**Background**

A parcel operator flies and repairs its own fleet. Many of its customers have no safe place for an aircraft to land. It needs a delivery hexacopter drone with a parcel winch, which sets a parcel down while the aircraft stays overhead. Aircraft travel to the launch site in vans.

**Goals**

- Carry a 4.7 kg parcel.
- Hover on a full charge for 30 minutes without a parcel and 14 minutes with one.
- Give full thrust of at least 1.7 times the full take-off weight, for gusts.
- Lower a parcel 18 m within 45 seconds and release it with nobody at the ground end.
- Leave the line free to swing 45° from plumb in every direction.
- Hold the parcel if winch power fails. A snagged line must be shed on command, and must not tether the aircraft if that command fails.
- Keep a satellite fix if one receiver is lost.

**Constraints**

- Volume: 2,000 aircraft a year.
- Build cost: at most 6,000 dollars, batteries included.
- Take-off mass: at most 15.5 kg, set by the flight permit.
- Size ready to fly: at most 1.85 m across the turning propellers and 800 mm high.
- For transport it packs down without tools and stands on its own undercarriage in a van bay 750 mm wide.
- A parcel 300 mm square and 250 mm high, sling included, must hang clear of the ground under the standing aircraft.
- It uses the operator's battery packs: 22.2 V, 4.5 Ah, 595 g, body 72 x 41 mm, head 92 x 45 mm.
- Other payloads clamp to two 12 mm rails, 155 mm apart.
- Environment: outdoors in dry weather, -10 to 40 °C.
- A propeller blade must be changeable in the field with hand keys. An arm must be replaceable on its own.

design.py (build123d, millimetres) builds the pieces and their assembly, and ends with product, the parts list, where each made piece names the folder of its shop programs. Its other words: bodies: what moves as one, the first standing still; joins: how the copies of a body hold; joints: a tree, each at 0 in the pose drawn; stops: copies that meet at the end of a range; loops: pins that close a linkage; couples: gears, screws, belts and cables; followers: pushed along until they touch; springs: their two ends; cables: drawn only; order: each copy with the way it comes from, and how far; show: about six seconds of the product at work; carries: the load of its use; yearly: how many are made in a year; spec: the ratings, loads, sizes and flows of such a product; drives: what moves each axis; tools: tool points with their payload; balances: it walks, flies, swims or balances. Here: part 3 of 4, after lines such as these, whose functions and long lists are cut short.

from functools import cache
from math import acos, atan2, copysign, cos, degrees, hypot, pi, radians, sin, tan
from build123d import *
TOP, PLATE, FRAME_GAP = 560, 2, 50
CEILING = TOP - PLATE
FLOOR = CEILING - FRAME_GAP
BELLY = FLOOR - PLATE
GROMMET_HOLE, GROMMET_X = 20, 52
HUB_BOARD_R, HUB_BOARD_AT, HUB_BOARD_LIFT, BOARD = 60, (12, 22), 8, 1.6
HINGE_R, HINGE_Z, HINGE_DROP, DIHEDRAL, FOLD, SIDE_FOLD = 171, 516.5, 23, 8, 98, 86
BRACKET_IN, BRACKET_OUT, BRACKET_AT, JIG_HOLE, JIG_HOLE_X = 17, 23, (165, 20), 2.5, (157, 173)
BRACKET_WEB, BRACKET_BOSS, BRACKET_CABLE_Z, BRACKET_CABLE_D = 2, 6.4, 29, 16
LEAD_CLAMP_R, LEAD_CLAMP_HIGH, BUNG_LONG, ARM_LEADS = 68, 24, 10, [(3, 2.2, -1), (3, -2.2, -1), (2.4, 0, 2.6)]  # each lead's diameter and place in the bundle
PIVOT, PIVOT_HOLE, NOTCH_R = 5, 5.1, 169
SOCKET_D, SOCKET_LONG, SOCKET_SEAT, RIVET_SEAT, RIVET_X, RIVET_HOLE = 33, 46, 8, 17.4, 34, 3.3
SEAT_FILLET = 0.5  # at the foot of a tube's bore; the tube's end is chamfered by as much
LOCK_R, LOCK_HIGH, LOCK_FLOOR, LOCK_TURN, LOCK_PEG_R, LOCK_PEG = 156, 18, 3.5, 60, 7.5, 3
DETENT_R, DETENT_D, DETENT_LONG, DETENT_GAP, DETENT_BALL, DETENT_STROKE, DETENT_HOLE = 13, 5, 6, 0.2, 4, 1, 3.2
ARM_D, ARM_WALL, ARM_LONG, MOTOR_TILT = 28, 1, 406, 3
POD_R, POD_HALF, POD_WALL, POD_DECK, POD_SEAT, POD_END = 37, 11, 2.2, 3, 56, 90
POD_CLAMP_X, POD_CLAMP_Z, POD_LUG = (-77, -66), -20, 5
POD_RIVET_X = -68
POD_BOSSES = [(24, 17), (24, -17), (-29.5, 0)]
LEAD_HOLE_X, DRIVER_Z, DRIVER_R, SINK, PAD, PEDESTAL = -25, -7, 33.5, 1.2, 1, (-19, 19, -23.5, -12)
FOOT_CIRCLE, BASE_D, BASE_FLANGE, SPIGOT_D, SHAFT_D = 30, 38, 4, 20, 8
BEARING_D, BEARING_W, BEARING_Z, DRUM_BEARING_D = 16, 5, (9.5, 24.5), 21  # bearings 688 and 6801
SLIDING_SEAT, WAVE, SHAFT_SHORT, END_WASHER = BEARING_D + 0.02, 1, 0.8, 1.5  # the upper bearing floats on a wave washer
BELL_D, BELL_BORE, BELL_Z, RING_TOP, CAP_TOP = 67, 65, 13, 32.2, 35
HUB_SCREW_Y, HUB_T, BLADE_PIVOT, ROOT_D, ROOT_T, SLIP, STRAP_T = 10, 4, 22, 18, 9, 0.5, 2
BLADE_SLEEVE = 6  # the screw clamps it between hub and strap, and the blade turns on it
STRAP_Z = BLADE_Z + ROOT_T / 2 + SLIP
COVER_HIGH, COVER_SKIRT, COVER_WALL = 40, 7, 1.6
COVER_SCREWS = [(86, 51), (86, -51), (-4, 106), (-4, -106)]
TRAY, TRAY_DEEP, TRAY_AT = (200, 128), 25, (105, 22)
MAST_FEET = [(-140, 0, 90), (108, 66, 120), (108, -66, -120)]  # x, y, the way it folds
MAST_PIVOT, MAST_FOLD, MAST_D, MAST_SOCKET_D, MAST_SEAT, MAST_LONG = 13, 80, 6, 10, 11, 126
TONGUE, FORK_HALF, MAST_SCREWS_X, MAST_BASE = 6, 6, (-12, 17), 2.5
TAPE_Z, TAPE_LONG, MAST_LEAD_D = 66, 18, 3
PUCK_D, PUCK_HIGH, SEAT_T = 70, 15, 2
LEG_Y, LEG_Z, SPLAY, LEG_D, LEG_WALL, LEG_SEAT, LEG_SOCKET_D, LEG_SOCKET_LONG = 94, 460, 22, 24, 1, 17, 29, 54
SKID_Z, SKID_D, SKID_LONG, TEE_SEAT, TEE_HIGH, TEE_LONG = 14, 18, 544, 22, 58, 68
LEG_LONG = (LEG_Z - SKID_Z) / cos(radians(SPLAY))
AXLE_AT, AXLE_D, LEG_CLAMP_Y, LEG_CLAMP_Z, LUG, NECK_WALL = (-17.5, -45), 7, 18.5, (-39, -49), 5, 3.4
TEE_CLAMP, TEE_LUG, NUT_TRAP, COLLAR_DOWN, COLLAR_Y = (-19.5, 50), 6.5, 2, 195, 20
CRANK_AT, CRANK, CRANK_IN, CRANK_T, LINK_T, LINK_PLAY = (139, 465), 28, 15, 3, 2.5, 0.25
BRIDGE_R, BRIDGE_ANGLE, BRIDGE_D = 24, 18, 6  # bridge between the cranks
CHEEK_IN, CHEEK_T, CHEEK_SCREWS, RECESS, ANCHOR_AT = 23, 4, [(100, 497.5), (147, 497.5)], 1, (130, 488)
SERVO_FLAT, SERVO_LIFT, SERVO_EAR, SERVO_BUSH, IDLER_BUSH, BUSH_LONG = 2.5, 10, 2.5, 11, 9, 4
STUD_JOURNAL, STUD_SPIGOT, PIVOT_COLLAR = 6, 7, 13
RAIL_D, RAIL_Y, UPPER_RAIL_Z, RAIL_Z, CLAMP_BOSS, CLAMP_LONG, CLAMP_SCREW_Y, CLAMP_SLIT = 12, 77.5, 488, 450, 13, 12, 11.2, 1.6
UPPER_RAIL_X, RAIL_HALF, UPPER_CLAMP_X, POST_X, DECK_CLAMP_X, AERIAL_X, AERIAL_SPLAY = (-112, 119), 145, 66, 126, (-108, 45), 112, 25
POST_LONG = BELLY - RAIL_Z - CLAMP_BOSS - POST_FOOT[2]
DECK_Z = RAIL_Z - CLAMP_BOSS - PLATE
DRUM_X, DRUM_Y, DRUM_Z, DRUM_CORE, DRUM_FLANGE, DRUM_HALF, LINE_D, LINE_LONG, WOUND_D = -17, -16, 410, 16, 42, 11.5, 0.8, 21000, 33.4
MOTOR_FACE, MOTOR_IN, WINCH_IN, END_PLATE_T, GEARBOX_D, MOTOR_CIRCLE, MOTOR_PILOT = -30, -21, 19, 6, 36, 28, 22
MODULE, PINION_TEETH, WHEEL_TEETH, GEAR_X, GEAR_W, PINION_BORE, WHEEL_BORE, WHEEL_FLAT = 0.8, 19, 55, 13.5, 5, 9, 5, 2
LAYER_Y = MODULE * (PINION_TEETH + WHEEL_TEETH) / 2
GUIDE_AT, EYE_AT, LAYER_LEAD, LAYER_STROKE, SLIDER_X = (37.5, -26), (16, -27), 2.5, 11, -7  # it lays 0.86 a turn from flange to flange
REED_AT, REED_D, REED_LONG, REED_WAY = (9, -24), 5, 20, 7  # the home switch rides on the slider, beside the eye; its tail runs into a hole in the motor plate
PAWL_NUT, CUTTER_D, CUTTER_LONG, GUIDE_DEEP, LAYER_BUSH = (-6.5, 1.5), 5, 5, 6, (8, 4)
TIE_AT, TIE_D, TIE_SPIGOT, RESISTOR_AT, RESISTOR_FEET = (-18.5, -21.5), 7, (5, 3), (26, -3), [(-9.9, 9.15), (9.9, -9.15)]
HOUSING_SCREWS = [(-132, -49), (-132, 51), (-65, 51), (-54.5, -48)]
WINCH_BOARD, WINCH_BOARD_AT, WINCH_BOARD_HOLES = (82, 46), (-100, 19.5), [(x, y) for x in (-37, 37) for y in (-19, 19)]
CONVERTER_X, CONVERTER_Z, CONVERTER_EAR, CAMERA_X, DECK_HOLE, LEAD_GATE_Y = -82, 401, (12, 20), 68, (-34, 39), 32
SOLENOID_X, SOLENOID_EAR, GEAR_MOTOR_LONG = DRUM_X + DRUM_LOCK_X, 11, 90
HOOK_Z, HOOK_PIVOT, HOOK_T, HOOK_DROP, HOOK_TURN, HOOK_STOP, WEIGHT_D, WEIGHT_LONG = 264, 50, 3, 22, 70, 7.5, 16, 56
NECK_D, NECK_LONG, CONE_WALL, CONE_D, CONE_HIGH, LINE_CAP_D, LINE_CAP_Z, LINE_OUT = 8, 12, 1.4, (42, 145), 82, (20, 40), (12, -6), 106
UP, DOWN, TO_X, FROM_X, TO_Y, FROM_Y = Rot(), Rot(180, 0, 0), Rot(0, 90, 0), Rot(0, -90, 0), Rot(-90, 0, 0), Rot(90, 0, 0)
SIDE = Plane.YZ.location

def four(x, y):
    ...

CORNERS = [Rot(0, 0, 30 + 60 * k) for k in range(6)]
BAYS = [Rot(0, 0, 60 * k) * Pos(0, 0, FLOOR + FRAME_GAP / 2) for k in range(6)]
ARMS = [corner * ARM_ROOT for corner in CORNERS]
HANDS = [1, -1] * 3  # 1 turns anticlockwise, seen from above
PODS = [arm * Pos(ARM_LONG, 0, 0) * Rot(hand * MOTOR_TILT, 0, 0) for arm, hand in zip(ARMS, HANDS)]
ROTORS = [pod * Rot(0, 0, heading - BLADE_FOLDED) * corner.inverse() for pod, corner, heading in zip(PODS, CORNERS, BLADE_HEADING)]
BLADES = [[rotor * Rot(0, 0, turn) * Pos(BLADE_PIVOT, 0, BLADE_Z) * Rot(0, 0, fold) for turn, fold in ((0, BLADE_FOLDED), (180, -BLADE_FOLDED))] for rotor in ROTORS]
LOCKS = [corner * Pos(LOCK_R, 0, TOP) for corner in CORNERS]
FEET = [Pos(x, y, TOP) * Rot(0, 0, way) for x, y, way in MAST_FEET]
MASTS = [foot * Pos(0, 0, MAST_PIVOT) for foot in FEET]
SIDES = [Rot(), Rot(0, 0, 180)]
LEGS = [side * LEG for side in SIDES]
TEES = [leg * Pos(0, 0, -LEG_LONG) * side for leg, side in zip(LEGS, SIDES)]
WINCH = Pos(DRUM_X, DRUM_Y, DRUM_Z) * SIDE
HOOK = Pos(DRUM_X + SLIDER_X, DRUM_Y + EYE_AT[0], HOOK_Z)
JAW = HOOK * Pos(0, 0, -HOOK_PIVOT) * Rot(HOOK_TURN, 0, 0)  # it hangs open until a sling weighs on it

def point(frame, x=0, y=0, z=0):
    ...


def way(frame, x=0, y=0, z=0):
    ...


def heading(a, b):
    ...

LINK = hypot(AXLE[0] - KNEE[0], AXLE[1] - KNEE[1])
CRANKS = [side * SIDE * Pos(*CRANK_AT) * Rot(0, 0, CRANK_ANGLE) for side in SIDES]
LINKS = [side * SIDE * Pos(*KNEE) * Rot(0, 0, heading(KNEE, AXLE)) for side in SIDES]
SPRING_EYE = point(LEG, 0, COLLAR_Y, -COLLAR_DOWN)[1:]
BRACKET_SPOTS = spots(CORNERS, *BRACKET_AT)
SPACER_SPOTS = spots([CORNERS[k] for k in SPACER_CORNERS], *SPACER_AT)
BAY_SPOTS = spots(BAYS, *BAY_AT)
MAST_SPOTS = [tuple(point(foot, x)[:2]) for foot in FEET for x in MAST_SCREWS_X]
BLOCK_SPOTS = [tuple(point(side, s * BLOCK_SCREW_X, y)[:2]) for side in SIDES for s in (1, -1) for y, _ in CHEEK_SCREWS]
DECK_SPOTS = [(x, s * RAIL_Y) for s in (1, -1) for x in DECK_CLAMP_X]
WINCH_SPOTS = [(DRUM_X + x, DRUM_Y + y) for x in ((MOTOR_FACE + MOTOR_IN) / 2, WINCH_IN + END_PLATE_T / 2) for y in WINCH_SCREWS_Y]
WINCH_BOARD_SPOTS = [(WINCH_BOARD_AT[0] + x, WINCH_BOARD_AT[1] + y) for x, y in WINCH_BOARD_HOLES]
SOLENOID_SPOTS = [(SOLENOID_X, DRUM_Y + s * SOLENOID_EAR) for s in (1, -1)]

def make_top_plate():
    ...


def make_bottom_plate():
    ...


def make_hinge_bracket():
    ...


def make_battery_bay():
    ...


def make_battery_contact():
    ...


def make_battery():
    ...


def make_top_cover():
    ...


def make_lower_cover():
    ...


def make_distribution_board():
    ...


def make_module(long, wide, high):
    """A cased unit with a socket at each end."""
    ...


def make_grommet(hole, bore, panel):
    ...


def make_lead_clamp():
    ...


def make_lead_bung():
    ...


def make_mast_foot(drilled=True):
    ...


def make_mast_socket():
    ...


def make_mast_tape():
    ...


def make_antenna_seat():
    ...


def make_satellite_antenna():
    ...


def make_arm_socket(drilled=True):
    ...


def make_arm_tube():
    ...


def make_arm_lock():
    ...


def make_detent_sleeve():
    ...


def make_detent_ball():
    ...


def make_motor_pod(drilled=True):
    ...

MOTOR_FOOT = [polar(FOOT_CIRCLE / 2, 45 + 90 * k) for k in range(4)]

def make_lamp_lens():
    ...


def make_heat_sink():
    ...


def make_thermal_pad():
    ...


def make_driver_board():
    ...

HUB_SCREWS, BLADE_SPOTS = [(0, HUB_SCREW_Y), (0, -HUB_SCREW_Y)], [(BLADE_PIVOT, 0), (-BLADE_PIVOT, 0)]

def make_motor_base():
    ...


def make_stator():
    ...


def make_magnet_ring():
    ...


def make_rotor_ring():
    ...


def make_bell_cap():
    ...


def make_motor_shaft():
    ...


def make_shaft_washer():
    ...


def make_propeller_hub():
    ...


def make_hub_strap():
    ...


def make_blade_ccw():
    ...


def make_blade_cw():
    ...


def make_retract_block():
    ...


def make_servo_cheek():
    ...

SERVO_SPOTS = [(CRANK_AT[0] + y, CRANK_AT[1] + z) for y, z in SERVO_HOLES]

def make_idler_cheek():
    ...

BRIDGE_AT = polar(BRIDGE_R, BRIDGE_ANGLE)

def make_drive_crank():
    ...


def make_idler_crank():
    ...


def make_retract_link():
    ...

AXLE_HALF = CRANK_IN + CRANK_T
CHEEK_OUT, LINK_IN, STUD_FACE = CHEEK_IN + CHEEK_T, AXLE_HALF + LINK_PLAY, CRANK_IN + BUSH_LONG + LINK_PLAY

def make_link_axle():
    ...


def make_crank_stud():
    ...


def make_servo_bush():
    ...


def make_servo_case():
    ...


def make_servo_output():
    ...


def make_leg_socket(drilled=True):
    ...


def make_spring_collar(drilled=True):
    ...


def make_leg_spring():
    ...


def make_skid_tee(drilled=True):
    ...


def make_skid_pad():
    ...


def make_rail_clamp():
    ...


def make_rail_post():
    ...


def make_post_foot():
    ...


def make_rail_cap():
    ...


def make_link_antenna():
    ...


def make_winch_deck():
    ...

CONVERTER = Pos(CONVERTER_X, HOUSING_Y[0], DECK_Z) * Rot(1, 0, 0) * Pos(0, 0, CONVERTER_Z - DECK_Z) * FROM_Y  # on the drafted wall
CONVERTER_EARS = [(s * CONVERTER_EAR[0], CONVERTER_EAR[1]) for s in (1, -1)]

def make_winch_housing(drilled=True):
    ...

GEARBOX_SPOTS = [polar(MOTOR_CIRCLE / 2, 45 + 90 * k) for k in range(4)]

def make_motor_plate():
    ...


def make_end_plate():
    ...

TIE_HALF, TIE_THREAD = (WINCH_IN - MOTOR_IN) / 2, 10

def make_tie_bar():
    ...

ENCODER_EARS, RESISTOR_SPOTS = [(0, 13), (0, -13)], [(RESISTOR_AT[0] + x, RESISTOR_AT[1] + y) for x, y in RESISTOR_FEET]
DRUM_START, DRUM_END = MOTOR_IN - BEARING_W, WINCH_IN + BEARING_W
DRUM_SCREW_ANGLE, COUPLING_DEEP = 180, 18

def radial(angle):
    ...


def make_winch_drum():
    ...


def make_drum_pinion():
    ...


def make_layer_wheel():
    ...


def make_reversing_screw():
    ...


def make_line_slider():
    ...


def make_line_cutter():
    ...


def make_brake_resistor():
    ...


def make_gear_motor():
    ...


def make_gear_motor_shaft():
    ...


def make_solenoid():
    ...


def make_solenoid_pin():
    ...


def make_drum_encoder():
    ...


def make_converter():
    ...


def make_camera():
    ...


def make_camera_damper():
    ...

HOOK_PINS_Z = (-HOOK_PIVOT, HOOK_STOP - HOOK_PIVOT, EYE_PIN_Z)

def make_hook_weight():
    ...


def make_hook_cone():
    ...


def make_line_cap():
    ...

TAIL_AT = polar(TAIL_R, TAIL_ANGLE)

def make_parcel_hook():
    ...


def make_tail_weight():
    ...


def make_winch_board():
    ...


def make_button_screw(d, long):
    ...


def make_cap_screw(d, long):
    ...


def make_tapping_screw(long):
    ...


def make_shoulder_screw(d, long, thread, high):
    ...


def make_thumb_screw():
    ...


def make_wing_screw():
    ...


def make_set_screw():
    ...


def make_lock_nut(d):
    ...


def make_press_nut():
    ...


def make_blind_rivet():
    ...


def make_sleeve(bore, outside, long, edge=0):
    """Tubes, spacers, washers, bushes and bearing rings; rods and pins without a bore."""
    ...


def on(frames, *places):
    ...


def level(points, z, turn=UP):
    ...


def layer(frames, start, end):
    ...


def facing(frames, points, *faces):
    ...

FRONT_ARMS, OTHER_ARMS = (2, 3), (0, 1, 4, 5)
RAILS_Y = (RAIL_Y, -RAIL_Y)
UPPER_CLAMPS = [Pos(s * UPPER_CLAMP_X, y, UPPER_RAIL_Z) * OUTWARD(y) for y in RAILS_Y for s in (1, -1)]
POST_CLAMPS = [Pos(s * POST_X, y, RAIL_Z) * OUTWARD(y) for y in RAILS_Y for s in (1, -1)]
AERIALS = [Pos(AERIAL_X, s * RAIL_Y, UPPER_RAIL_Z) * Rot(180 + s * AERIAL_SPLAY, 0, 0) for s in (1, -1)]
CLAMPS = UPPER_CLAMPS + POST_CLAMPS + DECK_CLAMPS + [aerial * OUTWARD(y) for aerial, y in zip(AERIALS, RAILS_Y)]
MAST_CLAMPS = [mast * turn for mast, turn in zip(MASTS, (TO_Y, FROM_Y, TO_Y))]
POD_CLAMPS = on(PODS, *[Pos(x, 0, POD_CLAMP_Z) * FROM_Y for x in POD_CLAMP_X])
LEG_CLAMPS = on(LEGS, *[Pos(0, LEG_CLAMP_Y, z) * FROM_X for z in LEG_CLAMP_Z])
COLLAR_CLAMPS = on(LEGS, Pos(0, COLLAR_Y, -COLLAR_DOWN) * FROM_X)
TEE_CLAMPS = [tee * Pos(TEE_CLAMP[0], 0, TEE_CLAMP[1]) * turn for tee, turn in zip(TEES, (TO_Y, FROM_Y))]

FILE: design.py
MAST_LEAD_TURNS = [(0 if k else 180, 180 - MAST_FEET[k][2] % 360) for k in range(3)]  # where each antenna's lead leaves its mast, and where the antenna
RETRACTS = on(SIDES, SIDE)
TIE_ENDS = on([WINCH], Pos(*TIE_AT, MOTOR_FACE) * DOWN, Pos(*TIE_AT, WINCH_IN + END_PLATE_T))
KNEE_LONG = LINK_T + 2 * LINK_PLAY
head_at = lambda z: Pos(0, 0, z)
nut_at = lambda z: Pos(0, 0, -z) * DOWN

AT = {
    "Bottom plate": [Pos(0, 0, BELLY)],
    "Top plate": [Pos(0, 0, CEILING)],
    "Hinge bracket": on(CORNERS, Pos(0, 0, FLOOR)),
    "Frame spacer": level(SPACER_SPOTS, FLOOR),
    "Frame screw, thread lock": level(BRACKET_SPOTS + SPACER_SPOTS, BELLY, DOWN) + level(BRACKET_SPOTS + SPACER_SPOTS, TOP),
    "Press nut": level(four(*TRAY_AT), FLOOR) + level(COVER_SCREWS + MAST_SPOTS, CEILING, DOWN) + level(HOUSING_SCREWS, DECK_Z + PLATE) + level(SOLENOID_SPOTS, DECK_Z, DOWN),
    "Grommet": [Pos(0, 0, BELLY), Pos(GROMMET_X, 0, CEILING), Pos(-GROMMET_X, 0, CEILING), Pos(*DECK_HOLE, DECK_Z)],
    "Hinge grommet": on(CORNERS, Pos(LOCK_R - BRACKET_BOSS / 2, 0, FLOOR + BRACKET_CABLE_Z) * TO_X),
    "Lead clamp": on(CORNERS, Pos(LEAD_CLAMP_R, 0, FLOOR)),
    "Battery bay": BAYS,
    "Battery contact": BAYS,
    "Battery": BAYS,
    "Bay screw": level(BAY_SPOTS, BELLY, DOWN) + level(BAY_SPOTS, TOP),
    "Distribution board": [Pos(0, 0, FLOOR + HUB_BOARD_LIFT)],
    "Board spacer": level(four(*HUB_BOARD_AT), FLOOR) + level(WINCH_BOARD_SPOTS, DECK_Z, DOWN),
    "Board screw, thread lock": level(four(*HUB_BOARD_AT), BELLY, DOWN) + level(four(*HUB_BOARD_AT), FLOOR + HUB_BOARD_LIFT + BOARD)
    + level(WINCH_BOARD_SPOTS, DECK_Z + PLATE) + level(WINCH_BOARD_SPOTS, DECK_Z - HUB_BOARD_LIFT - BOARD, DOWN),
    "Flight controller": [Pos(0, 0, TOP)],
    "Inertial unit": level([(0, 40), (0, -40)], TOP),
    "Battery hub": [Pos(0, 0, CEILING) * DOWN],
    "Radio": [Pos(-54, 0, BELLY) * DOWN],
    "Regulator": [Pos(50, -22, BELLY) * DOWN],
    "Gear controller": [Pos(50, 22, BELLY) * DOWN],
    "Top cover": [Pos(0, 0, TOP)],
    "Lower cover": [Pos(0, 0, BELLY)],
    "Cover screw, nylon patch": level(COVER_SCREWS, TOP + COVER_WALL) + level(four(*TRAY_AT), BELLY - COVER_WALL, DOWN) + level(HOUSING_SCREWS, DECK_Z - COVER_WALL, DOWN),
    "Mast foot": FEET,
    "Mast foot screw, thread lock": level(MAST_SPOTS, TOP + MAST_BASE),
    "Mast socket": MASTS,
    "Mast thumb screw": on(MAST_CLAMPS, head_at(FORK_HALF)),
    "Mast nut": on(MAST_CLAMPS, nut_at(FORK_HALF) * Rot(0, 0, 30)),
    "Mast": on(MASTS, Pos(0, 0, MAST_SEAT)),
    "Mast tape": [mast * Rot(0, 0, sum(turns) / 2) * head_at(TAPE_Z) for mast, turns in zip(MASTS, MAST_LEAD_TURNS)],
    "Antenna seat": on(MASTS, Pos(0, 0, MAST_SEAT + MAST_LONG)),
    "Satellite antenna": on(MASTS, Pos(0, 0, MAST_SEAT + MAST_LONG + SEAT_T)),
    "Arm lock": LOCKS,
    "Lock detent": on(LOCKS, Pos(DETENT_R, 0, DETENT_GAP)),
    "Detent ball": on(LOCKS, Pos(DETENT_R, 0, DETENT_GAP - DETENT_STROKE + DETENT_BALL / 2)),
    "Lock washer": on(LOCKS, Pos(0, 0, LOCK_FLOOR)),
    "Lock screw, thread lock": on(LOCKS, Pos(0, 0, LOCK_FLOOR + 0.5)),
    "Arm pivot, thread lock": on(CORNERS, Pos(HINGE_R, -BRACKET_OUT, HINGE_Z) * FROM_Y),
    "Arm socket": ARMS,
    "Arm tube": [arm * (UP if hand > 0 else DOWN) for arm, hand in zip(ARMS, HANDS)],
    "Lead bung": on(ARMS, Pos(SOCKET_SEAT, 0, 0)),
    "Socket rivet": on(ARMS, *[Pos(RIVET_X, 0, 0) * side * head_at(RIVET_SEAT) for side in (TO_Y, FROM_Y)]),
    "Motor pod": [PODS[k] for k in OTHER_ARMS],
    "Front motor pod": [PODS[k] for k in FRONT_ARMS],
    "Pod screw": on(POD_CLAMPS, head_at(POD_LUG)),
    "Pod nut": on(POD_CLAMPS, nut_at(POD_LUG)),
    "Pod rivet": on(PODS, Pos(POD_RIVET_X, 0, RIVET_SEAT)),
    "Lamp lens": PODS,
    "Driver board": on(PODS, Pos(0, 0, DRIVER_Z)),
    "Thermal pad": on(PODS, Pos(0, 0, DRIVER_Z - PAD)),
    "Heat sink": on(PODS, Pos(0, 0, -POD_HALF)),
    "Sink screw": on(PODS, *level(POD_BOSSES, -POD_HALF, DOWN)),
    "Motor base": PODS,
    "Motor screw, thread lock": on(PODS, *level(MOTOR_FOOT, POD_HALF - POD_DECK, DOWN)),
    "Stator": PODS,
    "Motor bearing outer": on(PODS, *[Pos(0, 0, z) for z in BEARING_Z]),
    "Motor bearing inner": on(PODS, *[Pos(0, 0, z) for z in BEARING_Z]),
    "Bearing spacer": on(ROTORS, Pos(0, 0, BEARING_Z[0] + BEARING_W)),
    "Bearing wave washer": on(PODS, Pos(0, 0, BEARING_Z[1] - WAVE)),
    "Magnet ring": ROTORS,
    "Rotor ring": ROTORS,
    "Bell cap": ROTORS,
    "Motor shaft": ROTORS,
    "Shaft washer": on(ROTORS, Pos(0, 0, BEARING_Z[0]) * DOWN),
    "Shaft screw, thread lock": on(ROTORS, Pos(0, 0, BEARING_Z[0] - END_WASHER) * DOWN),
    "Propeller hub": on(ROTORS, Pos(0, 0, CAP_TOP)),
    "Hub screw, thread lock": on(ROTORS, *level(HUB_SCREWS, CAP_TOP + HUB_T)),
    "Blade sleeve": on(ROTORS, *level(BLADE_SPOTS, CAP_TOP + HUB_T)),
    "Blade washer": on(ROTORS, *level(BLADE_SPOTS, CAP_TOP + HUB_T + WAVE), *level(BLADE_SPOTS, STRAP_Z - SLIP)),
    "Blade wave washer": on(ROTORS, *level(BLADE_SPOTS, CAP_TOP + HUB_T)),
    "Propeller blade CCW": [place for pair in BLADES[0::2] for place in pair],
    "Propeller blade CW": [place for pair in BLADES[1::2] for place in pair],
    "Hub strap": on(ROTORS, Pos(0, 0, STRAP_Z)),
    "Blade screw, thread lock": on(ROTORS, *level(BLADE_SPOTS, STRAP_Z + STRAP_T)),
    "Retract block": RETRACTS,
    "Block screw, thread lock": level(BLOCK_SPOTS, FLOOR),
    "Servo cheek": layer(RETRACTS, CHEEK_IN, CHEEK_OUT),
    "Idler cheek": layer(RETRACTS, -CHEEK_IN, -CHEEK_OUT),
    "Cheek screw, thread lock": facing(RETRACTS, CHEEK_SCREWS, CHEEK_OUT, -CHEEK_OUT),
    "Servo bush": [frame * Pos(*CRANK_AT) * turn for frame, turn in zip(RETRACTS, (UP, DOWN))],
    "Idler bush": facing(CRANKS, [(0, 0)], -CRANK_IN),
    "Crank stud": [frame * Pos(*CRANK_AT) * turn for frame, turn in zip(RETRACTS, (DOWN, UP))],
    "Stud washer": facing(RETRACTS, [CRANK_AT], -CHEEK_OUT),
    "Servo spacer": facing(RETRACTS, SERVO_SPOTS, CHEEK_OUT),
    "Retract servo": facing(RETRACTS, [CRANK_AT], CHEEK_OUT + SERVO_LIFT),

    "Servo output": facing(CRANKS, [(0, 0)], CHEEK_OUT + SERVO_LIFT),
    "Servo screw, thread lock": facing(RETRACTS, SERVO_SPOTS, CHEEK_OUT + SERVO_LIFT + SERVO_EAR),
    "Drive crank": layer(CRANKS, CRANK_IN, AXLE_HALF),
    "Idler crank": layer(CRANKS, -CRANK_IN, -AXLE_HALF),
    "Crank bridge": on(CRANKS, Pos(*BRIDGE_AT, -CRANK_IN)),
    "Bridge screw, thread lock": facing(CRANKS, [BRIDGE_AT], AXLE_HALF, -AXLE_HALF),
    "Crank pivot, thread lock": facing(RETRACTS, [CRANK_AT], -CHEEK_OUT - 0.8),
    "Retract link": facing(LINKS, [(0, 0)], LINK_IN, -LINK_IN),
    "Knee screw, thread lock": on(LINKS, *[Pos(x, 0, 0) * turn * head_at(AXLE_HALF + KNEE_LONG) for x in (0, LINK) for turn in (UP, DOWN)]),
    "Leg pivot, thread lock": facing(RETRACTS, [(LEG_Y, LEG_Z)], -CHEEK_OUT),
    "Anchor washer": facing(RETRACTS, [ANCHOR_AT], RECESS - CHEEK_OUT),
    "Spring anchor, thread lock": facing(RETRACTS, [ANCHOR_AT], -CHEEK_OUT),
    "Leg socket": LEGS,
    "Link axle": on(LEGS, Pos(0, *AXLE_AT) * TO_X),
    "Leg screw": on(LEG_CLAMPS, head_at(LUG)),
    "Leg nut": on(LEG_CLAMPS, nut_at(LUG)),
    "Leg tube": on(LEGS, Pos(0, 0, -LEG_SEAT) * DOWN),
    "Spring collar": on(LEGS, Pos(0, 0, -COLLAR_DOWN)),
    "Collar screw": on(COLLAR_CLAMPS, head_at(LUG)),
    "Collar nut": on(COLLAR_CLAMPS, nut_at(LUG)),
    "Leg spring": on(SIDES, Pos(0, *SPRING_EYE) * Rot(heading(SPRING_EYE, ANCHOR_AT) - 90, 0, 0)),
    "Skid tee": TEES,
    "Tee wing screw": on(TEE_CLAMPS, head_at(TEE_LUG)),
    "Tee nut": on(TEE_CLAMPS, nut_at(TEE_LUG - NUT_TRAP)),
    "Skid": on(TEES, Pos(-SKID_LONG / 2, 0, 0) * TO_X),
    "Skid pad": on(TEES, TO_X * head_at(SKID_LONG / 2), FROM_X * head_at(SKID_LONG / 2)),
    "Upper rail": [Pos(UPPER_RAIL_X[0], y, UPPER_RAIL_Z) * TO_X for y in RAILS_Y],
    "Payload rail": [Pos(-RAIL_HALF, y, RAIL_Z) * TO_X for y in RAILS_Y],
    "Rail cap": [Pos(UPPER_RAIL_X[0], y, UPPER_RAIL_Z) * FROM_X for y in RAILS_Y] + [Pos(0, y, RAIL_Z) * end * head_at(RAIL_HALF) for y in RAILS_Y for end in (TO_X, FROM_X)],
    "Rail clamp": CLAMPS,
    "Clamp screw, thread lock": on(CLAMPS, Pos(0, CLAMP_SCREW_Y, -3.2) * DOWN),
    "Rail spacer": on(UPPER_CLAMPS, head_at(CLAMP_BOSS)),
    "Rail screw, thread lock": on(UPPER_CLAMPS, head_at(FLOOR - UPPER_RAIL_Z)),
    "Rail post": on(POST_CLAMPS, head_at(CLAMP_BOSS)),
    "Post foot": on(POST_CLAMPS, head_at(CLAMP_BOSS + POST_LONG)),
    "Post screw, thread lock": on(POST_CLAMPS, head_at(FLOOR - RAIL_Z)),
    "Link antenna": on(AERIALS, head_at(CLAMP_BOSS)),
    "Winch deck": [Pos(0, 0, DECK_Z)],
    "Deck screw, thread lock": level(DECK_SPOTS, DECK_Z, DOWN),
    "Winch housing": [Pos(0, 0, DECK_Z)],
    "Motor plate": [WINCH],
    "End plate": [WINCH],
    "Tie bar": [WINCH * Pos(*TIE_AT, MOTOR_IN + TIE_HALF)],
    "Tie washer": TIE_ENDS,
    "Tie screw, thread lock": on(TIE_ENDS, head_at(0.5)),
    "Winch screw, thread lock": level(WINCH_SPOTS, DECK_Z + PLATE),
    "Winch gear motor": [WINCH * head_at(MOTOR_FACE)],
    "Winch motor shaft": [WINCH * head_at(MOTOR_FACE)],
    "Gearbox screw, thread lock": on([WINCH], *level(GEARBOX_SPOTS, MOTOR_IN)),
    "Winch drum": [WINCH],
    "Drum set screw, thread lock": [WINCH * radial(DRUM_SCREW_ANGLE).location * head_at(13)],
    "Wound line": [WINCH * head_at(-DRUM_HALF)],
    "Drum bearing outer": [WINCH * head_at(DRUM_START)],
    "Drum bearing inner": [WINCH * head_at(DRUM_START)],
    "End bearing outer": [WINCH * head_at(WINCH_IN)],
    "End bearing inner": [WINCH * head_at(WINCH_IN)],
    "Encoder magnet": [WINCH * head_at(DRUM_END - 2)],
    "Drum encoder": [WINCH * head_at(WINCH_IN + END_PLATE_T)],
    "Encoder screw, thread lock": on([WINCH], *level(ENCODER_EARS, WINCH_IN + END_PLATE_T + 2)),
    "Brake resistor": [WINCH * Pos(*RESISTOR_AT, WINCH_IN + END_PLATE_T)],
    "Resistor screw, thread lock": on([WINCH], *level(RESISTOR_SPOTS, WINCH_IN + END_PLATE_T + 2)),
    "Drum pinion": [WINCH * head_at(GEAR_X)],
    "Layer wheel": [WINCH * Pos(LAYER_Y, 0, GEAR_X + 0.3)],
    "Reversing screw": [WINCH * Pos(LAYER_Y, 0)],
    "Line slider": [WINCH * head_at(SLIDER_X)],
    "Line cutter": [WINCH * Pos(*EYE_AT, SLIDER_X) * TO_Y],
    "Layer bush": [WINCH * Pos(LAYER_Y, 0, z) for z in (MOTOR_IN - LAYER_BUSH[1], WINCH_IN)],
    "Guide rod": [WINCH * Pos(*GUIDE_AT, MOTOR_IN - GUIDE_DEEP)],
    "Home switch": [WINCH * Pos(*REED_AT, SLIDER_X + PAWL_NUT[1] - REED_LONG)],
    "Lock solenoid": [Pos(SOLENOID_X, DRUM_Y, DECK_Z + PLATE)],
    "Solenoid pin": [Pos(SOLENOID_X, DRUM_Y, DECK_Z + PLATE)],
    "Solenoid screw, thread lock": level(SOLENOID_SPOTS, DECK_Z + PLATE + 2),
    "Winch board": [Pos(*WINCH_BOARD_AT, DECK_Z - HUB_BOARD_LIFT) * DOWN],
    "Converter": [CONVERTER],
    "Converter screw": on([CONVERTER], *level(CONVERTER_EARS, 2)),
    "Converter nut": on([CONVERTER], *level(CONVERTER_EARS, -COVER_WALL, DOWN)),
    "Camera damper": [Pos(CAMERA_X, 0, DECK_Z + PLATE)],
    "Camera": [Pos(CAMERA_X, 0, DECK_Z + PLATE + 4)],
    "Hook weight": [HOOK],
    "Hook cone": [HOOK],
    "Line cap": [HOOK],
    "Home magnet": [HOOK * head_at(LINE_CAP_Z[0] - CONE_WALL) * DOWN],
    "Hook pin": on([HOOK], *[Pos(-WEIGHT_D / 2, 0, z) * TO_X for z in HOOK_PINS_Z]),
    "Parcel hook": [JAW * Pos(-HOOK_T / 2, 0, 0) * SIDE],
    "Tail weight": on([JAW * SIDE * Pos(*TAIL_AT)], head_at(HOOK_T / 2), nut_at(HOOK_T / 2)),
    "Tail pin": [JAW * SIDE * Pos(*TAIL_AT, -WEIGHT_D / 2)],
}


def copies(name, piece):
    return [place * piece for place in AT[name]]


if __name__ == "__main__":
    assembly = Compound(children=[
        *copies("Bottom plate", make_bottom_plate()),  # Bottom plate
        *copies("Top plate", make_top_plate()),  # Top plate
        *copies("Hinge bracket", make_hinge_bracket()),  # Hinge bracket
        *copies("Frame spacer", make_sleeve(3, 6, FRAME_GAP)),  # Frame spacer
        *copies("Frame screw, thread lock", make_button_screw(3, 8)),  # Frame screw, thread lock
        *copies("Press nut", make_press_nut()),  # Press nut
        *copies("Grommet", make_grommet(GROMMET_HOLE, 15, PLATE)),  # Grommet
        *copies("Hinge grommet", make_grommet(BRACKET_CABLE_D, 12, BRACKET_BOSS)),  # Hinge grommet
        *copies("Lead clamp", make_lead_clamp()),  # Lead clamp
        *copies("Battery bay", make_battery_bay()),  # Battery bay
        *copies("Battery contact", make_battery_contact()),  # Battery contact
        *copies("Battery", make_battery()),  # Battery
        *copies("Bay screw", make_tapping_screw(9.5)),  # Bay screw
        *copies("Distribution board", make_distribution_board()),  # Distribution board
        *copies("Board spacer", make_sleeve(3, 6, HUB_BOARD_LIFT)),  # Board spacer
        *copies("Board screw, thread lock", make_button_screw(3, 5)),  # Board screw, thread lock
        *copies("Flight controller", make_module(64, 42, 19.5)),  # Flight controller
        *copies("Inertial unit", make_module(34, 26.5, 20)),  # Inertial unit
        *copies("Battery hub", make_module(50, 36, 10)),  # Battery hub
        *copies("Radio", make_module(68, 48, 21)),  # Radio
        *copies("Regulator", make_module(51, 34.5, 13.5)),  # Regulator
        *copies("Gear controller", make_module(51, 30, 12)),  # Gear controller
        *copies("Top cover", make_top_cover()),  # Top cover
        *copies("Lower cover", make_lower_cover()),  # Lower cover
        *copies("Cover screw, nylon patch", make_button_screw(3, 6)),  # Cover screw, nylon patch
        *copies("Mast foot", make_mast_foot()),  # Mast foot
        *copies("Mast foot screw, thread lock", make_button_screw(3, 6)),  # Mast foot screw, thread lock
        *copies("Mast socket", make_mast_socket()),  # Mast socket
        *copies("Mast thumb screw", make_thumb_screw()),  # Mast thumb screw
        *copies("Mast nut", make_lock_nut(3)),  # Mast nut
        *copies("Mast", make_sleeve(4, MAST_D, MAST_LONG)),  # Mast
        *copies("Mast tape", make_mast_tape()),  # Mast tape
        *copies("Antenna seat", make_antenna_seat()),  # Antenna seat
        *copies("Satellite antenna", make_satellite_antenna()),  # Satellite antenna
        *copies("Arm lock", make_arm_lock()),  # Arm lock
        *copies("Lock detent", make_detent_sleeve()),  # Lock detent
        *copies("Detent ball", make_detent_ball()),  # Detent ball
        *copies("Lock washer", make_sleeve(4.2, 7, 0.5)),  # Lock washer
        *copies("Lock screw, thread lock", make_shoulder_screw(4, 6, 7, 3)),  # Lock screw, thread lock
        *copies("Arm pivot, thread lock", make_shoulder_screw(PIVOT, BRACKET_IN + BRACKET_OUT, 6, 4)),  # Arm pivot, thread lock
        *copies("Arm socket", make_arm_socket()),  # Arm socket
        *copies("Arm tube", make_arm_tube()),  # Arm tube
        *copies("Lead bung", make_lead_bung()),  # Lead bung
        *copies("Socket rivet", make_blind_rivet()),  # Socket rivet
        *copies("Motor pod", make_motor_pod()),  # Motor pod
        *copies("Front motor pod", make_motor_pod()),  # Front motor pod
        *copies("Pod screw", make_cap_screw(3, 16)),  # Pod screw
        *copies("Pod nut", make_lock_nut(3)),  # Pod nut
        *copies("Pod rivet", make_blind_rivet()),  # Pod rivet
        *copies("Lamp lens", make_lamp_lens()),  # Lamp lens
        *copies("Driver board", make_driver_board()),  # Driver board
        *copies("Thermal pad", make_thermal_pad()),  # Thermal pad
        *copies("Heat sink", make_heat_sink()),  # Heat sink
        *copies("Sink screw", make_tapping_screw(13)),  # Sink screw
        *copies("Motor base", make_motor_base()),  # Motor base
        *copies("Motor screw, thread lock", make_cap_screw(3, 8)),  # Motor screw, thread lock
        *copies("Stator", make_stator()),  # Stator
        *copies("Motor bearing outer", make_sleeve(10.7, BEARING_D, BEARING_W)),  # Motor bearing outer
        *copies("Motor bearing inner", make_sleeve(SHAFT_D, 10.6, BEARING_W)),  # Motor bearing inner
        *copies("Bearing spacer", make_sleeve(SHAFT_D + 0.1, 10, BEARING_Z[1] - BEARING_Z[0] - BEARING_W)),  # Bearing spacer
        *copies("Bearing wave washer", make_sleeve(12.4, BEARING_D - 0.2, WAVE)),  # Bearing wave washer
        *copies("Magnet ring", make_magnet_ring()),  # Magnet ring
        *copies("Rotor ring", make_rotor_ring()),  # Rotor ring
        *copies("Bell cap", make_bell_cap()),  # Bell cap
        *copies("Motor shaft", make_motor_shaft()),  # Motor shaft
        *copies("Shaft washer", make_shaft_washer()),  # Shaft washer
        *copies("Shaft screw, thread lock", make_button_screw(4, 8)),  # Shaft screw, thread lock
        *copies("Propeller hub", make_propeller_hub()),  # Propeller hub
        *copies("Hub screw, thread lock", make_cap_screw(3, 8)),  # Hub screw, thread lock
        *copies("Blade sleeve", make_sleeve(4.1, BLADE_SLEEVE, STRAP_Z - CAP_TOP - HUB_T)),  # Blade sleeve
        *copies("Blade washer", make_sleeve(BLADE_SLEEVE + 0.2, 12, SLIP)),  # Blade washer
        *copies("Blade wave washer", make_sleeve(BLADE_SLEEVE + 0.2, 12, WAVE)),  # Blade wave washer
        *copies("Propeller blade CCW", make_blade_ccw()),  # Propeller blade CCW
        *copies("Propeller blade CW", make_blade_cw()),  # Propeller blade CW
        *copies("Hub strap", make_hub_strap()),  # Hub strap
        *copies("Blade screw, thread lock", make_button_screw(4, 18)),  # Blade screw, thread lock
        *copies("Retract block", make_retract_block()),  # Retract block
        *copies("Block screw, thread lock", make_button_screw(4, 12)),  # Block screw, thread lock
        *copies("Servo cheek", make_servo_cheek()),  # Servo cheek
        *copies("Idler cheek", make_idler_cheek()),  # Idler cheek
        *copies("Cheek screw, thread lock", make_button_screw(3, 10)),  # Cheek screw, thread lock
        *copies("Servo bush", make_servo_bush()),  # Servo bush
        *copies("Idler bush", make_sleeve(STUD_JOURNAL, IDLER_BUSH, BUSH_LONG, 0.3)),  # Idler bush
        *copies("Crank stud", make_crank_stud()),  # Crank stud
        *copies("Stud washer", make_sleeve(4.3, 9, 0.8)),  # Stud washer
        *copies("Servo spacer", make_sleeve(3.2, 6, SERVO_LIFT)),  # Servo spacer
        *copies("Retract servo", make_servo_case()),  # Retract servo
        *copies("Servo output", make_servo_output()),  # Servo output
        *copies("Servo screw, thread lock", make_cap_screw(3, 16)),  # Servo screw, thread lock
        *copies("Drive crank", make_drive_crank()),  # Drive crank
        *copies("Idler crank", make_idler_crank()),  # Idler crank
        *copies("Crank bridge", make_sleeve(3, BRIDGE_D, 2 * CRANK_IN)),  # Crank bridge
        *copies("Bridge screw, thread lock", make_button_screw(3, 10)),  # Bridge screw, thread lock
        *copies("Crank pivot, thread lock", make_button_screw(4, 6)),  # Crank pivot, thread lock
        *copies("Retract link", make_retract_link()),  # Retract link
        *copies("Knee screw, thread lock", make_shoulder_screw(PIVOT, KNEE_LONG, 3, 1.8)),  # Knee screw, thread lock
        *copies("Leg pivot, thread lock", make_shoulder_screw(PIVOT, CHEEK_IN + CHEEK_OUT, 6, 4)),  # Leg pivot, thread lock
        *copies("Anchor washer", make_sleeve(5.3, 10, RECESS)),  # Anchor washer
        *copies("Spring anchor, thread lock", make_shoulder_screw(PIVOT, CHEEK_IN + CHEEK_OUT, 6, 4)),  # Spring anchor, thread lock
        *copies("Leg socket", make_leg_socket()),  # Leg socket
        *copies("Link axle", make_link_axle()),  # Link axle
        *copies("Leg screw", make_cap_screw(3, 16)),  # Leg screw
        *copies("Leg nut", make_lock_nut(3)),  # Leg nut
        *copies("Leg tube", make_sleeve(LEG_D - 2 * LEG_WALL, LEG_D, LEG_LONG - LEG_SEAT - TEE_SEAT, SEAT_FILLET)),  # Leg tube
        *copies("Spring collar", make_spring_collar()),  # Spring collar
        *copies("Collar screw", make_cap_screw(3, 16)),  # Collar screw
        *copies("Collar nut", make_lock_nut(3)),  # Collar nut
        *copies("Leg spring", make_leg_spring()),  # Leg spring
        *copies("Skid tee", make_skid_tee()),  # Skid tee
        *copies("Tee wing screw", make_wing_screw()),  # Tee wing screw
        *copies("Tee nut", make_lock_nut(4)),  # Tee nut
        *copies("Skid", make_sleeve(SKID_D - 2, SKID_D, SKID_LONG, 0.3)),  # Skid
        *copies("Skid pad", make_skid_pad()),  # Skid pad
        *copies("Upper rail", make_sleeve(RAIL_D - 2, RAIL_D, UPPER_RAIL_X[1] - UPPER_RAIL_X[0], 0.5)),  # Upper rail
        *copies("Payload rail", make_sleeve(RAIL_D - 2, RAIL_D, 2 * RAIL_HALF, 0.5)),  # Payload rail
        *copies("Rail cap", make_rail_cap()),  # Rail cap
        *copies("Rail clamp", make_rail_clamp()),  # Rail clamp
        *copies("Clamp screw, thread lock", make_cap_screw(3, 8)),  # Clamp screw, thread lock
        *copies("Rail spacer", make_sleeve(4.3, 8, BELLY - UPPER_RAIL_Z - CLAMP_BOSS)),  # Rail spacer
        *copies("Rail screw, thread lock", make_button_screw(4, 12)),  # Rail screw, thread lock
        *copies("Rail post", make_rail_post()),  # Rail post
        *copies("Post foot", make_post_foot()),  # Post foot
        *copies("Post screw, thread lock", make_cap_screw(4, 50)),  # Post screw, thread lock
        *copies("Link antenna", make_link_antenna()),  # Link antenna
        *copies("Winch deck", make_winch_deck()),  # Winch deck
        *copies("Deck screw, thread lock", make_button_screw(4, 8)),  # Deck screw, thread lock
        *copies("Winch housing", make_winch_housing()),  # Winch housing
        *copies("Motor plate", make_motor_plate()),  # Motor plate
        *copies("End plate", make_end_plate()),  # End plate
        *copies("Tie bar", make_tie_bar()),  # Tie bar
        *copies("Tie washer", make_sleeve(3.2, 7, 0.5)),  # Tie washer
        *copies("Tie screw, thread lock", make_button_screw(3, 12)),  # Tie screw, thread lock
        *copies("Winch screw, thread lock", make_button_screw(3, 8)),  # Winch screw, thread lock
        *copies("Winch gear motor", make_gear_motor()),  # Winch gear motor
        *copies("Winch motor shaft", make_gear_motor_shaft()),  # Winch motor shaft
        *copies("Gearbox screw, thread lock", make_button_screw(3, 14)),  # Gearbox screw, thread lock
        *copies("Winch drum", make_winch_drum()),  # Winch drum
        *copies("Drum set screw, thread lock", make_set_screw()),  # Drum set screw, thread lock
        *copies("Wound line", make_sleeve(DRUM_CORE, WOUND_D, 2 * DRUM_HALF)),  # Wound line
        *copies("Drum bearing outer", make_sleeve(15, DRUM_BEARING_D, BEARING_W)),  # Drum bearing outer
        *copies("Drum bearing inner", make_sleeve(12, 14.9, BEARING_W)),  # Drum bearing inner
        *copies("End bearing outer", make_sleeve(10.7, BEARING_D, BEARING_W)),  # End bearing outer
        *copies("End bearing inner", make_sleeve(SHAFT_D, 10.6, BEARING_W)),  # End bearing inner
        *copies("Encoder magnet", make_sleeve(0, 4, 2)),  # Encoder magnet
        *copies("Drum encoder", make_drum_encoder()),  # Drum encoder
        *copies("Encoder screw, thread lock", make_button_screw(3, 6)),  # Encoder screw, thread lock
        *copies("Brake resistor", make_brake_resistor()),  # Brake resistor
        *copies("Resistor screw, thread lock", make_cap_screw(3, 6)),  # Resistor screw, thread lock
        *copies("Drum pinion", make_drum_pinion()),  # Drum pinion
        *copies("Layer wheel", make_layer_wheel()),  # Layer wheel
        *copies("Reversing screw", make_reversing_screw()),  # Reversing screw
        *copies("Line slider", make_line_slider()),  # Line slider
        *copies("Line cutter", make_line_cutter()),  # Line cutter
        *copies("Layer bush", make_sleeve(4, *LAYER_BUSH, 0.3)),  # Layer bush
        *copies("Guide rod", make_sleeve(0, 4, 50, 0.4)),  # Guide rod
        *copies("Home switch", make_sleeve(0, REED_D, REED_LONG)),  # Home switch
        *copies("Lock solenoid", make_solenoid()),  # Lock solenoid
        *copies("Solenoid pin", make_solenoid_pin()),  # Solenoid pin
        *copies("Solenoid screw, thread lock", make_button_screw(3, 6)),  # Solenoid screw, thread lock
        *copies("Winch board", make_winch_board()),  # Winch board
        *copies("Converter", make_converter()),  # Converter
        *copies("Converter screw", make_button_screw(3, 8)),  # Converter screw
        *copies("Converter nut", make_lock_nut(3)),  # Converter nut
        *copies("Camera damper", make_camera_damper()),  # Camera damper
        *copies("Camera", make_camera()),  # Camera
        *copies("Hook weight", make_hook_weight()),  # Hook weight
        *copies("Hook cone", make_hook_cone()),  # Hook cone
        *copies("Line cap", make_line_cap()),  # Line cap
        *copies("Home magnet", make_sleeve(3, NECK_D, 3)),  # Home magnet
        *copies("Hook pin", make_sleeve(0, 3, WEIGHT_D, 0.3)),  # Hook pin
        *copies("Parcel hook", make_parcel_hook()),  # Parcel hook
        *copies("Tail weight", make_tail_weight()),  # Tail weight
        *copies("Tail pin", make_sleeve(0, 3, WEIGHT_D, 0.3)),  # Tail pin
    ])

# ---------------------------------------------------------------- Pieces
LAMINATE = "phenolic laminate"
NYLON, SHELL, ALUMINIUM, HARD_ALUMINIUM, PROFILE, STAINLESS = "PA6-GF30", "PC-ABS", "aluminium 6061-T6", "aluminium 7075-T6", "aluminium 6063-T6", "stainless steel 303"
CARBON, BLACK, RED, BLUE, ANODISED = "#2a2b2d plastic", "#1e1f22 plastic", "#d8202c plastic", "#0a86ad plastic", "black anodised"
MOTOR = "frameless brushless outrunner motor 6010, 130 KV, 52 V 18 A, sensorless: wound stator and magnet ring"
SERVO = "retract servo, standard case, 8 mm shaft with flats, metal gears, potentiometer, 270 deg, 7.4 V, 3.2 N m"
GEAR_MOTOR = "brushed planetary gear motor 36 mm, 27:1, fast winding, 24 V 2.6 A, 380 rpm, 0.9 N m, with suppression capacitors"
LEVEL_WIND = "self-reversing lead screw 7 x 2.5 with pawl slider, level-wind set"
SOLENOID = "tubular pull solenoid 24 V 5 W, stroke 5, spring out"
PLUNGER = "smooth-bodied ball plunger 5 x 6, ball 4, stroke 1, 4 to 8 N"
PITCH = {3: 0.5, 4: 0.7}


def thread(d, points, start, end, male=False):
    return [{"male": male, "d": d, "pitch": PITCH[d], "from": [x, y, start], "to": [x, y, end]} for x, y in points]


def made(folder, material, finish):
    return {"folder": folder, "material": material, "finish": finish}


def bought(name, material, finish, grams, threads=None):
    return {"bought": name, "material": material, "finish": finish, "grams": grams, **({"threads": threads} if threads else {})}


def screw(name):
    return {"bought": name, "finish": "black zinc steel"}


def shoulder_screw(d, long, tip):
    grams = round(0.0062 * d * d * (long + 1.5 * tip), 1)
    return bought(f"shoulder screw {d} x {long:g}, thread M{d - 1} {tip} long, 12.9, zinc flake coated", "alloy steel 12.9", "zinc steel", grams, thread(d - 1, [(0, 0)], -long, -long - tip, True))


def spacer(long):
    return bought(f"aluminium round spacer M3 x {long}, threaded, outside 6", "aluminium", ANODISED, round(0.06 * long, 1), thread(3, [(0, 0)], 0, long))


def tube(d, wall, long):
    return bought(f"carbon fibre tube {d} x {wall:g}, cut to {long:.0f}", "carbon fibre", CARBON, round(0.00155 * pi * (d - wall) * wall * long))


RIVET = {**bought("blind rivet 3.2 x 8, dome, stainless steel, grip 3.5 to 5", "stainless steel", "stainless steel", 0.5), "set": True}
PIECES = {
    "Bottom plate": made("bottom_plate", LAMINATE, CARBON),
    "Top plate": made("top_plate", LAMINATE, CARBON),
    "Hinge bracket": made("hinge_bracket", PROFILE, ANODISED),
    "Frame spacer": spacer(FRAME_GAP),
    "Frame screw, thread lock": screw("ISO7380 M3x8"),
    "Press nut": bought("broaching nut M3 for laminate, knurled shank, hole 4.2", "stainless steel", "stainless steel", 0.3, thread(3, [(0, 0)], 1.5, -1.5)),
    "Grommet": bought("cable grommet, groove 20 x 2, bore 15", "rubber EPDM", "black rubber", 2),
    "Hinge grommet": bought("cable grommet, groove 16 x 6.4, bore 12", "rubber EPDM", "black rubber", 1.8),
    "Lead clamp": bought("self-adhesive stand-off cable clamp 8 mm", "PA66", BLACK, 0.6),
    "Battery bay": made("battery_bay", SHELL, BLACK),
    "Battery contact": bought("snap-in blade battery connector, 5 poles, 40 A", "PBT and copper alloy", BLACK, 6),
    "Battery": bought("lithium polymer flight battery 22.2 V 4.5 Ah, with protection board, thermistor and power switch", "PC-ABS case", "#303236 plastic", 595),
    "Bay screw": screw("TAPPING 2.9x9.5"),
    "Distribution board": made("distribution_board", "FR4", "blue"),
    "Board spacer": spacer(HUB_BOARD_LIFT),
    "Board screw, thread lock": screw("ISO7380 M3x5"),
    "Flight controller": bought("flight controller with inertial unit and barometer, 12 V 5 W, with a switched 12 V 2 A output", "aluminium and plastic", "dark grey plastic", 66),
    "Inertial unit": bought("inertial measurement unit, 12 V 1 W", "aluminium and plastic", "dark grey plastic", 40),
    "Battery hub": bought("battery communication hub, 6 isolated ports, 12 V 0.5 W", "aluminium and plastic", "dark grey plastic", 18),
    "Radio": bought("2.4 GHz radio and video link, 12 V 8 W", "aluminium and plastic", "dark grey plastic", 70),
    "Regulator": bought("fused regulator, 52 V in, 12 V 4 A out", "aluminium and plastic", "dark grey plastic", 45),
    "Gear controller": bought("fused landing gear controller with its own converter, 52 V in, 7.4 V 8 A out", "aluminium and plastic", "dark grey plastic", 32),
    "Top cover": made("top_cover", SHELL, BLACK),
    "Lower cover": made("lower_cover", SHELL, BLACK),
    "Cover screw, nylon patch": screw("ISO7380 M3x6"),
    "Mast foot": made("mast_foot", NYLON, BLACK),
    "Mast foot screw, thread lock": screw("ISO7380 M3x6"),
    "Mast socket": made("mast_socket", ALUMINIUM, ANODISED),
    "Mast thumb screw": bought("knurled thumb screw M3 x 16, head 10", "stainless steel", "blackened steel", 3, thread(3, [(0, 0)], 0, -16, True)),
    "Mast nut": {"bought": "ISO10511 M3"},
    "Mast": tube(MAST_D, 1, MAST_LONG),
    "Mast tape": bought("cloth harness tape, 18 wide", "fabric", "black rubber", 0.2),
    "Antenna seat": made("antenna_seat", SHELL, BLACK),
    "Satellite antenna": bought("GNSS antenna with compass, 70 mm, 12 V 0.5 W", "ASA case", "white plastic", 55),
    "Arm lock": made("arm_lock", NYLON, RED),
    "Lock detent": bought(PLUNGER, "stainless steel", "stainless steel", 0.4),
    "Detent ball": bought(PLUNGER, "hardened stainless steel", "stainless steel", 0.3),
    "Lock washer": bought("wave spring washer 4.2 x 7, 0.5 high as fitted, 0.9 free", "stainless spring steel 301", "steel", 0.1),
    "Lock screw, thread lock": shoulder_screw(4, 6, 7),
    "Arm pivot, thread lock": shoulder_screw(PIVOT, BRACKET_IN + BRACKET_OUT, 6),
    "Arm socket": made("arm_socket", NYLON, BLACK),
    "Arm tube": tube(ARM_D, ARM_WALL, ARM_LONG - POD_SEAT - SOCKET_SEAT),  # the tube maker drills the rivet holes
    "Lead bung": bought("slit strain relief insert for three cables, 26.5 x 10", "rubber EPDM", "black rubber", 5),
    "Socket rivet": RIVET,
    "Motor pod": made("motor_pod", NYLON, BLACK),
    "Front motor pod": made("motor_pod", NYLON, RED),
    "Pod screw": screw("ISO4762 M3x16"),
    "Pod nut": {"bought": "ISO10511 M3"},
    "Pod rivet": RIVET,
    "Lamp lens": made("lamp_lens", "PC", "white plastic"),
    "Driver board": made("driver_board", "FR4", "green"),
    "Thermal pad": bought("insulating thermal pad 40 x 14 x 1, 3 W/mK", "silicone", "grey rubber", 1.2),
    "Heat sink": made("heat_sink", "aluminium A380", "black paint"),
    "Sink screw": screw("TAPPING 2.9x13"),
    "Motor base": made("motor_base", ALUMINIUM, ANODISED),
    "Motor screw, thread lock": screw("ISO4762 M3x8"),
    "Stator": bought(MOTOR, "copper on silicon steel", "copper", 115),
    "Motor bearing outer": {"bought": "BEARING 688"},
    "Motor bearing inner": {"bought": "BEARING 688"},
    "Bearing spacer": bought("steel spacer sleeve 8.1 x 10 x 10, ground ends", "stainless steel", "stainless steel", 2.1),
    "Bearing wave washer": bought("wave spring washer 12.4 x 15.8, 1 high as fitted, 1.8 free, 20 N", "stainless spring steel 301", "steel", 0.1),
    "Magnet ring": bought(MOTOR, "neodymium magnets", "nickel", 21),
    "Rotor ring": made("rotor_ring", "mild steel S235", "black paint"),
    "Bell cap": made("bell_cap", ALUMINIUM, ANODISED),
    "Motor shaft": made("motor_shaft", STAINLESS, "stainless steel"),
    "Shaft washer": made("shaft_washer", STAINLESS, "stainless steel"),
    "Shaft screw, thread lock": screw("ISO7380 M4x8"),
    "Propeller hub": made("propeller_hub", ALUMINIUM, ANODISED),
    "Hub screw, thread lock": screw("ISO4762 M3x8"),
    "Blade sleeve": bought("steel spacer sleeve 4.1 x 6 x 11, ground ends", "stainless steel", "stainless steel", 1.3),
    "Blade washer": bought("ptfe washer 6.2 x 12 x 0.5", "PTFE", "white plastic", 0.1),
    "Blade wave washer": bought("wave spring washer 6.2 x 12, 1 high as fitted, 1.6 free, 80 N", "stainless spring steel 301", "steel", 0.2),
    "Propeller blade CCW": made("blade_ccw", NYLON, "#38383a plastic"),
    "Propeller blade CW": made("blade_cw", NYLON, "#38383a plastic"),
    "Hub strap": made("hub_strap", ALUMINIUM, ANODISED),
    "Blade screw, thread lock": screw("ISO7380 M4x18"),
    "Retract block": made("retract_block", PROFILE, ANODISED),
    "Block screw, thread lock": screw("ISO7380 M4x12"),
    "Servo cheek": made("servo_cheek", ALUMINIUM, ANODISED),
    "Idler cheek": made("idler_cheek", ALUMINIUM, ANODISED),
    "Cheek screw, thread lock": screw("ISO7380 M3x10"),
    "Servo bush": made("servo_bush", "phosphor bronze", "bronze"),
    "Idler bush": bought("sintered bronze bush 6 x 9 x 4", "sintered bronze", "bronze", 0.9),  # pressed in flush with the crank's inner face
    "Crank stud": made("crank_stud", STAINLESS, "stainless steel"),
    "Stud washer": {"bought": "ISO7089 M4"},
    "Servo spacer": bought("aluminium round spacer M3 x 10, plain, outside 6", "aluminium", ANODISED, 0.5),
    "Retract servo": bought(SERVO, "aluminium and filled nylon", "#a8622f paint", 66),
    "Servo output": bought(SERVO, "steel", "steel", 6),
    "Servo screw, thread lock": screw("ISO4762 M3x16"),
    "Drive crank": made("drive_crank", HARD_ALUMINIUM, ANODISED),
    "Idler crank": made("idler_crank", HARD_ALUMINIUM, ANODISED),
    "Crank bridge": spacer(2 * CRANK_IN),
    "Bridge screw, thread lock": screw("ISO7380 M3x10"),
    "Crank pivot, thread lock": {"bought": "ISO7380 M4x6"},
    "Retract link": made("retract_link", ALUMINIUM, ANODISED),
    "Knee screw, thread lock": shoulder_screw(PIVOT, KNEE_LONG, 3),
    "Leg pivot, thread lock": shoulder_screw(PIVOT, CHEEK_IN + CHEEK_OUT, 6),
    "Anchor washer": {"bought": "ISO7089 M5"},
    "Spring anchor, thread lock": shoulder_screw(PIVOT, CHEEK_IN + CHEEK_OUT, 6),
    "Leg socket": made("leg_socket", NYLON, BLACK),
    "Link axle": made("link_axle", STAINLESS, "stainless steel"),
    "Leg screw": screw("ISO4762 M3x16"),
    "Leg nut": {"bought": "ISO10511 M3"},
    "Leg tube": tube(LEG_D, LEG_WALL, LEG_LONG - LEG_SEAT - TEE_SEAT),
    "Spring collar": made("spring_collar", NYLON, BLACK),
    "Collar screw": screw("ISO4762 M3x16"),
    "Collar nut": {"bought": "ISO10511 M3"},
    "Leg spring": bought("tension spring 9 x 0.9, 28 coils, body 26 free, with wire trace", "stainless spring steel 301", "stainless steel", 6),
    "Skid tee": made("skid_tee", NYLON, BLACK),
    "Tee wing screw": bought("wing screw M4 x 16", "stainless steel and nylon", RED, 4, thread(4, [(0, 0)], 0, -16, True)),
    "Tee nut": {"bought": "ISO10511 M4"},
    "Skid": tube(SKID_D, 1, SKID_LONG),
    "Skid pad": made("skid_pad", "rubber EPDM", "black rubber"),
    "Upper rail": tube(RAIL_D, 1, UPPER_RAIL_X[1] - UPPER_RAIL_X[0]),
    "Payload rail": tube(RAIL_D, 1, 2 * RAIL_HALF),
    "Rail cap": made("rail_cap", "rubber EPDM", "black rubber"),
    "Rail clamp": made("rail_clamp", PROFILE, ANODISED),
    "Clamp screw, thread lock": screw("ISO4762 M3x8"),
    "Rail spacer": bought("aluminium round spacer M4 x 5, plain, outside 8", "aluminium", ANODISED, 0.5),
    "Rail screw, thread lock": screw("ISO7380 M4x12"),
    "Rail post": made("rail_post", ALUMINIUM, ANODISED),
    "Post foot": made("post_foot", ALUMINIUM, ANODISED),
    "Post screw, thread lock": screw("ISO4762 M4x50"),
    "Link antenna": bought("2.4 GHz stub antenna with M4 stud", "plastic sheath", BLACK, 10, thread(4, [(0, 0)], 0, -5, True)),
    "Winch deck": made("winch_deck", LAMINATE, CARBON),

    "Deck screw, thread lock": screw("ISO7380 M4x8"),
    "Winch housing": made("winch_housing", SHELL, BLACK),
    "Motor plate": made("motor_plate", ALUMINIUM, ANODISED),
    "End plate": made("end_plate", ALUMINIUM, ANODISED),
    "Tie bar": made("tie_bar", ALUMINIUM, ANODISED),
    "Tie washer": {"bought": "ISO7089 M3"},
    "Tie screw, thread lock": screw("ISO7380 M3x12"),
    "Winch screw, thread lock": screw("ISO7380 M3x8"),
    "Winch gear motor": bought(GEAR_MOTOR, "steel and zinc", "blackened steel", 367, thread(3, GEARBOX_SPOTS, 0, -7)),
    "Winch motor shaft": bought(GEAR_MOTOR, "steel C45", "steel", 11),
    "Gearbox screw, thread lock": screw("ISO7380 M3x14"),
    "Winch drum": made("winch_drum", ALUMINIUM, ANODISED),
    "Drum set screw, thread lock": {"bought": "ISO4026 M4x10"},
    "Wound line": bought("braided polyethylene line 0.8 mm x 21 m, 70 kgf, with a spliced eye", "polyethylene cord", "white", 9.5),
    "Drum bearing outer": {"bought": "BEARING 6801"},
    "Drum bearing inner": {"bought": "BEARING 6801"},
    "End bearing outer": {"bought": "BEARING 688"},
    "End bearing inner": {"bought": "BEARING 688"},
    "Encoder magnet": bought("disc magnet 4 x 2, magnetised across, neodymium", "neodymium", "nickel", 0.2),
    "Drum encoder": bought("magnetic encoder module, 12 bit, 5 V", "FR4", BLACK, 3),
    "Encoder screw, thread lock": screw("ISO7380 M3x6"),
    "Brake resistor": bought("aluminium-housed resistor 27 ohm 25 W", "aluminium case", ANODISED, 14),
    "Resistor screw, thread lock": screw("ISO4762 M3x6"),
    "Drum pinion": made("drum_pinion", "alloy steel 42CrMo4", "blackened steel"),
    "Layer wheel": made("layer_wheel", HARD_ALUMINIUM, ANODISED),
    "Reversing screw": bought(LEVEL_WIND, "stainless steel", "stainless steel", 12),
    "Line slider": bought(LEVEL_WIND, "acetal (POM)", BLACK, 4.8),
    "Line cutter": bought("hot-wire line cutter in a ceramic eye 5 x 6, 12 V 1.6 A for 1 s", "alumina ceramic", "white", 0.5),
    "Layer bush": bought("sintered bronze bush 4 x 8 x 4", "sintered bronze", "bronze", 1),
    "Guide rod": {"bought": "ISO2338 4x50"},
    "Home switch": bought("reed switch in a barrel 5 x 20, normally open", "ABS", BLACK, 1),
    "Lock solenoid": bought(SOLENOID, "steel and copper", "blackened steel", 22),
    "Solenoid pin": bought(SOLENOID, "steel", "steel", 4.7),
    "Solenoid screw, thread lock": screw("ISO7380 M3x6"),
    "Winch board": made("winch_board", "FR4", "green"),
    "Converter": bought("fused DC converter, 52 V in, 24 V 8 A out", "aluminium case", "aluminium", 45),
    "Converter screw": screw("ISO7380 M3x8"),
    "Converter nut": {"bought": "ISO10511 M3"},
    "Camera damper": made("camera_damper", "foam", "black rubber"),
    "Camera": bought("video camera 30 mm, 12 V 2 W", "aluminium case", ANODISED, 35),
    "Hook weight": made("hook_weight", "brass C360", "black paint"),
    "Hook cone": made("hook_cone", SHELL, BLUE),
    "Line cap": made("line_cap", SHELL, BLUE),
    "Home magnet": bought("ring magnet 8 x 3 x 3, magnetised along, neodymium", "neodymium", "nickel", 1),
    "Hook pin": {"bought": "ISO2338 3x16"},
    "Parcel hook": made("parcel_hook", "stainless steel 304", "stainless steel"),
    "Tail weight": made("tail_weight", "brass C360", "brass"),
    "Tail pin": {"bought": "ISO2338 3x16"},
}
FULL_NAME = {name.split(",")[0]: name for name in AT}


def share(name, k=0, of=1):
    """The k-th of so many equal shares of a piece's copies."""
    each = len(AT[FULL_NAME[name]]) // of
    return [f"{FULL_NAME[name]}-{k * each + i + 1}" for i in range(each)]


def shares(names, k=0, of=1):
    return [copy for name in names for copy in share(name, k, of)]


def one(name, k=0):
    return f"{FULL_NAME[name]}-{k + 1}"


def pod_of(k):
    return one("Front motor pod", FRONT_ARMS.index(k)) if k in FRONT_ARMS else one("Motor pod", OTHER_ARMS.index(k))


def blades_of(k):
    return share("Propeller blade CCW" if HANDS[k] > 0 else "Propeller blade CW", k // 2, 3)


def hinge(name, base, frame, axis, **more):
    return {"name": name, "type": "hinge", "on": base, "moves": name, "at": point(frame), "axis": way(frame, *axis), **more}


def stop(joint, at, *between):
    return {"joint": joint, "at": at, "between": list(between)}


def put(names, own=(0, 0, 1), travel=30):
    """Steps for copies that come in along a direction of their own; those that come the same way share a step."""
    ways = {}
    for copy in [names] if isinstance(names, str) else names:
        name, _, number = copy.rpartition("-")
        ways.setdefault(tuple(round(v, 6) + 0 for v in way(AT[name][int(number) - 1], *own)), []).append(copy)
    return [{"put": some, "from": list(direction), "travel": travel} for direction, some in ways.items()]


def group(name, steps, direction, travel):
    return [{"group": name, "steps": steps}, {"put": [f"@{name}"], "from": list(direction), "travel": travel}]


X, Y, Z, BACK_X, BACK_Y, BELOW = (1, 0, 0), (0, 1, 0), (0, 0, 1), (-1, 0, 0), (0, -1, 0), (0, 0, -1)
bodies, joins, joints, stops, followers, loops, springs, drives = {"frame": [one("Bottom plate")]}, [], [], [], [], [], [], []

# ---------------------------------------------------------------- Frame: joins
NUTS = share("Press nut")
joins += [[nut, one(plate), "press"] for plate, some in (("Bottom plate", NUTS[:4]), ("Top plate", NUTS[4:14]), ("Winch deck", NUTS[14:])) for nut in some]
joins += [[unit, one("Top plate"), "glue"] for unit in shares(["Flight controller", "Inertial unit", "Battery hub"])]  # foam tape, which peels off
joins += [[unit, one("Bottom plate"), "glue"] for unit in shares(["Radio", "Regulator", "Gear controller", "Lead clamp"])]  # foam tape, which peels off
CLAMPED_RAILS = [one(rail, k) for rail in ("Upper rail", "Payload rail", "Payload rail") for k in (0, 0, 1, 1)] + share("Upper rail")
joins += [[clamp, rail, "clamp"] for clamp, rail in zip(share("Rail clamp"), CLAMPED_RAILS)]
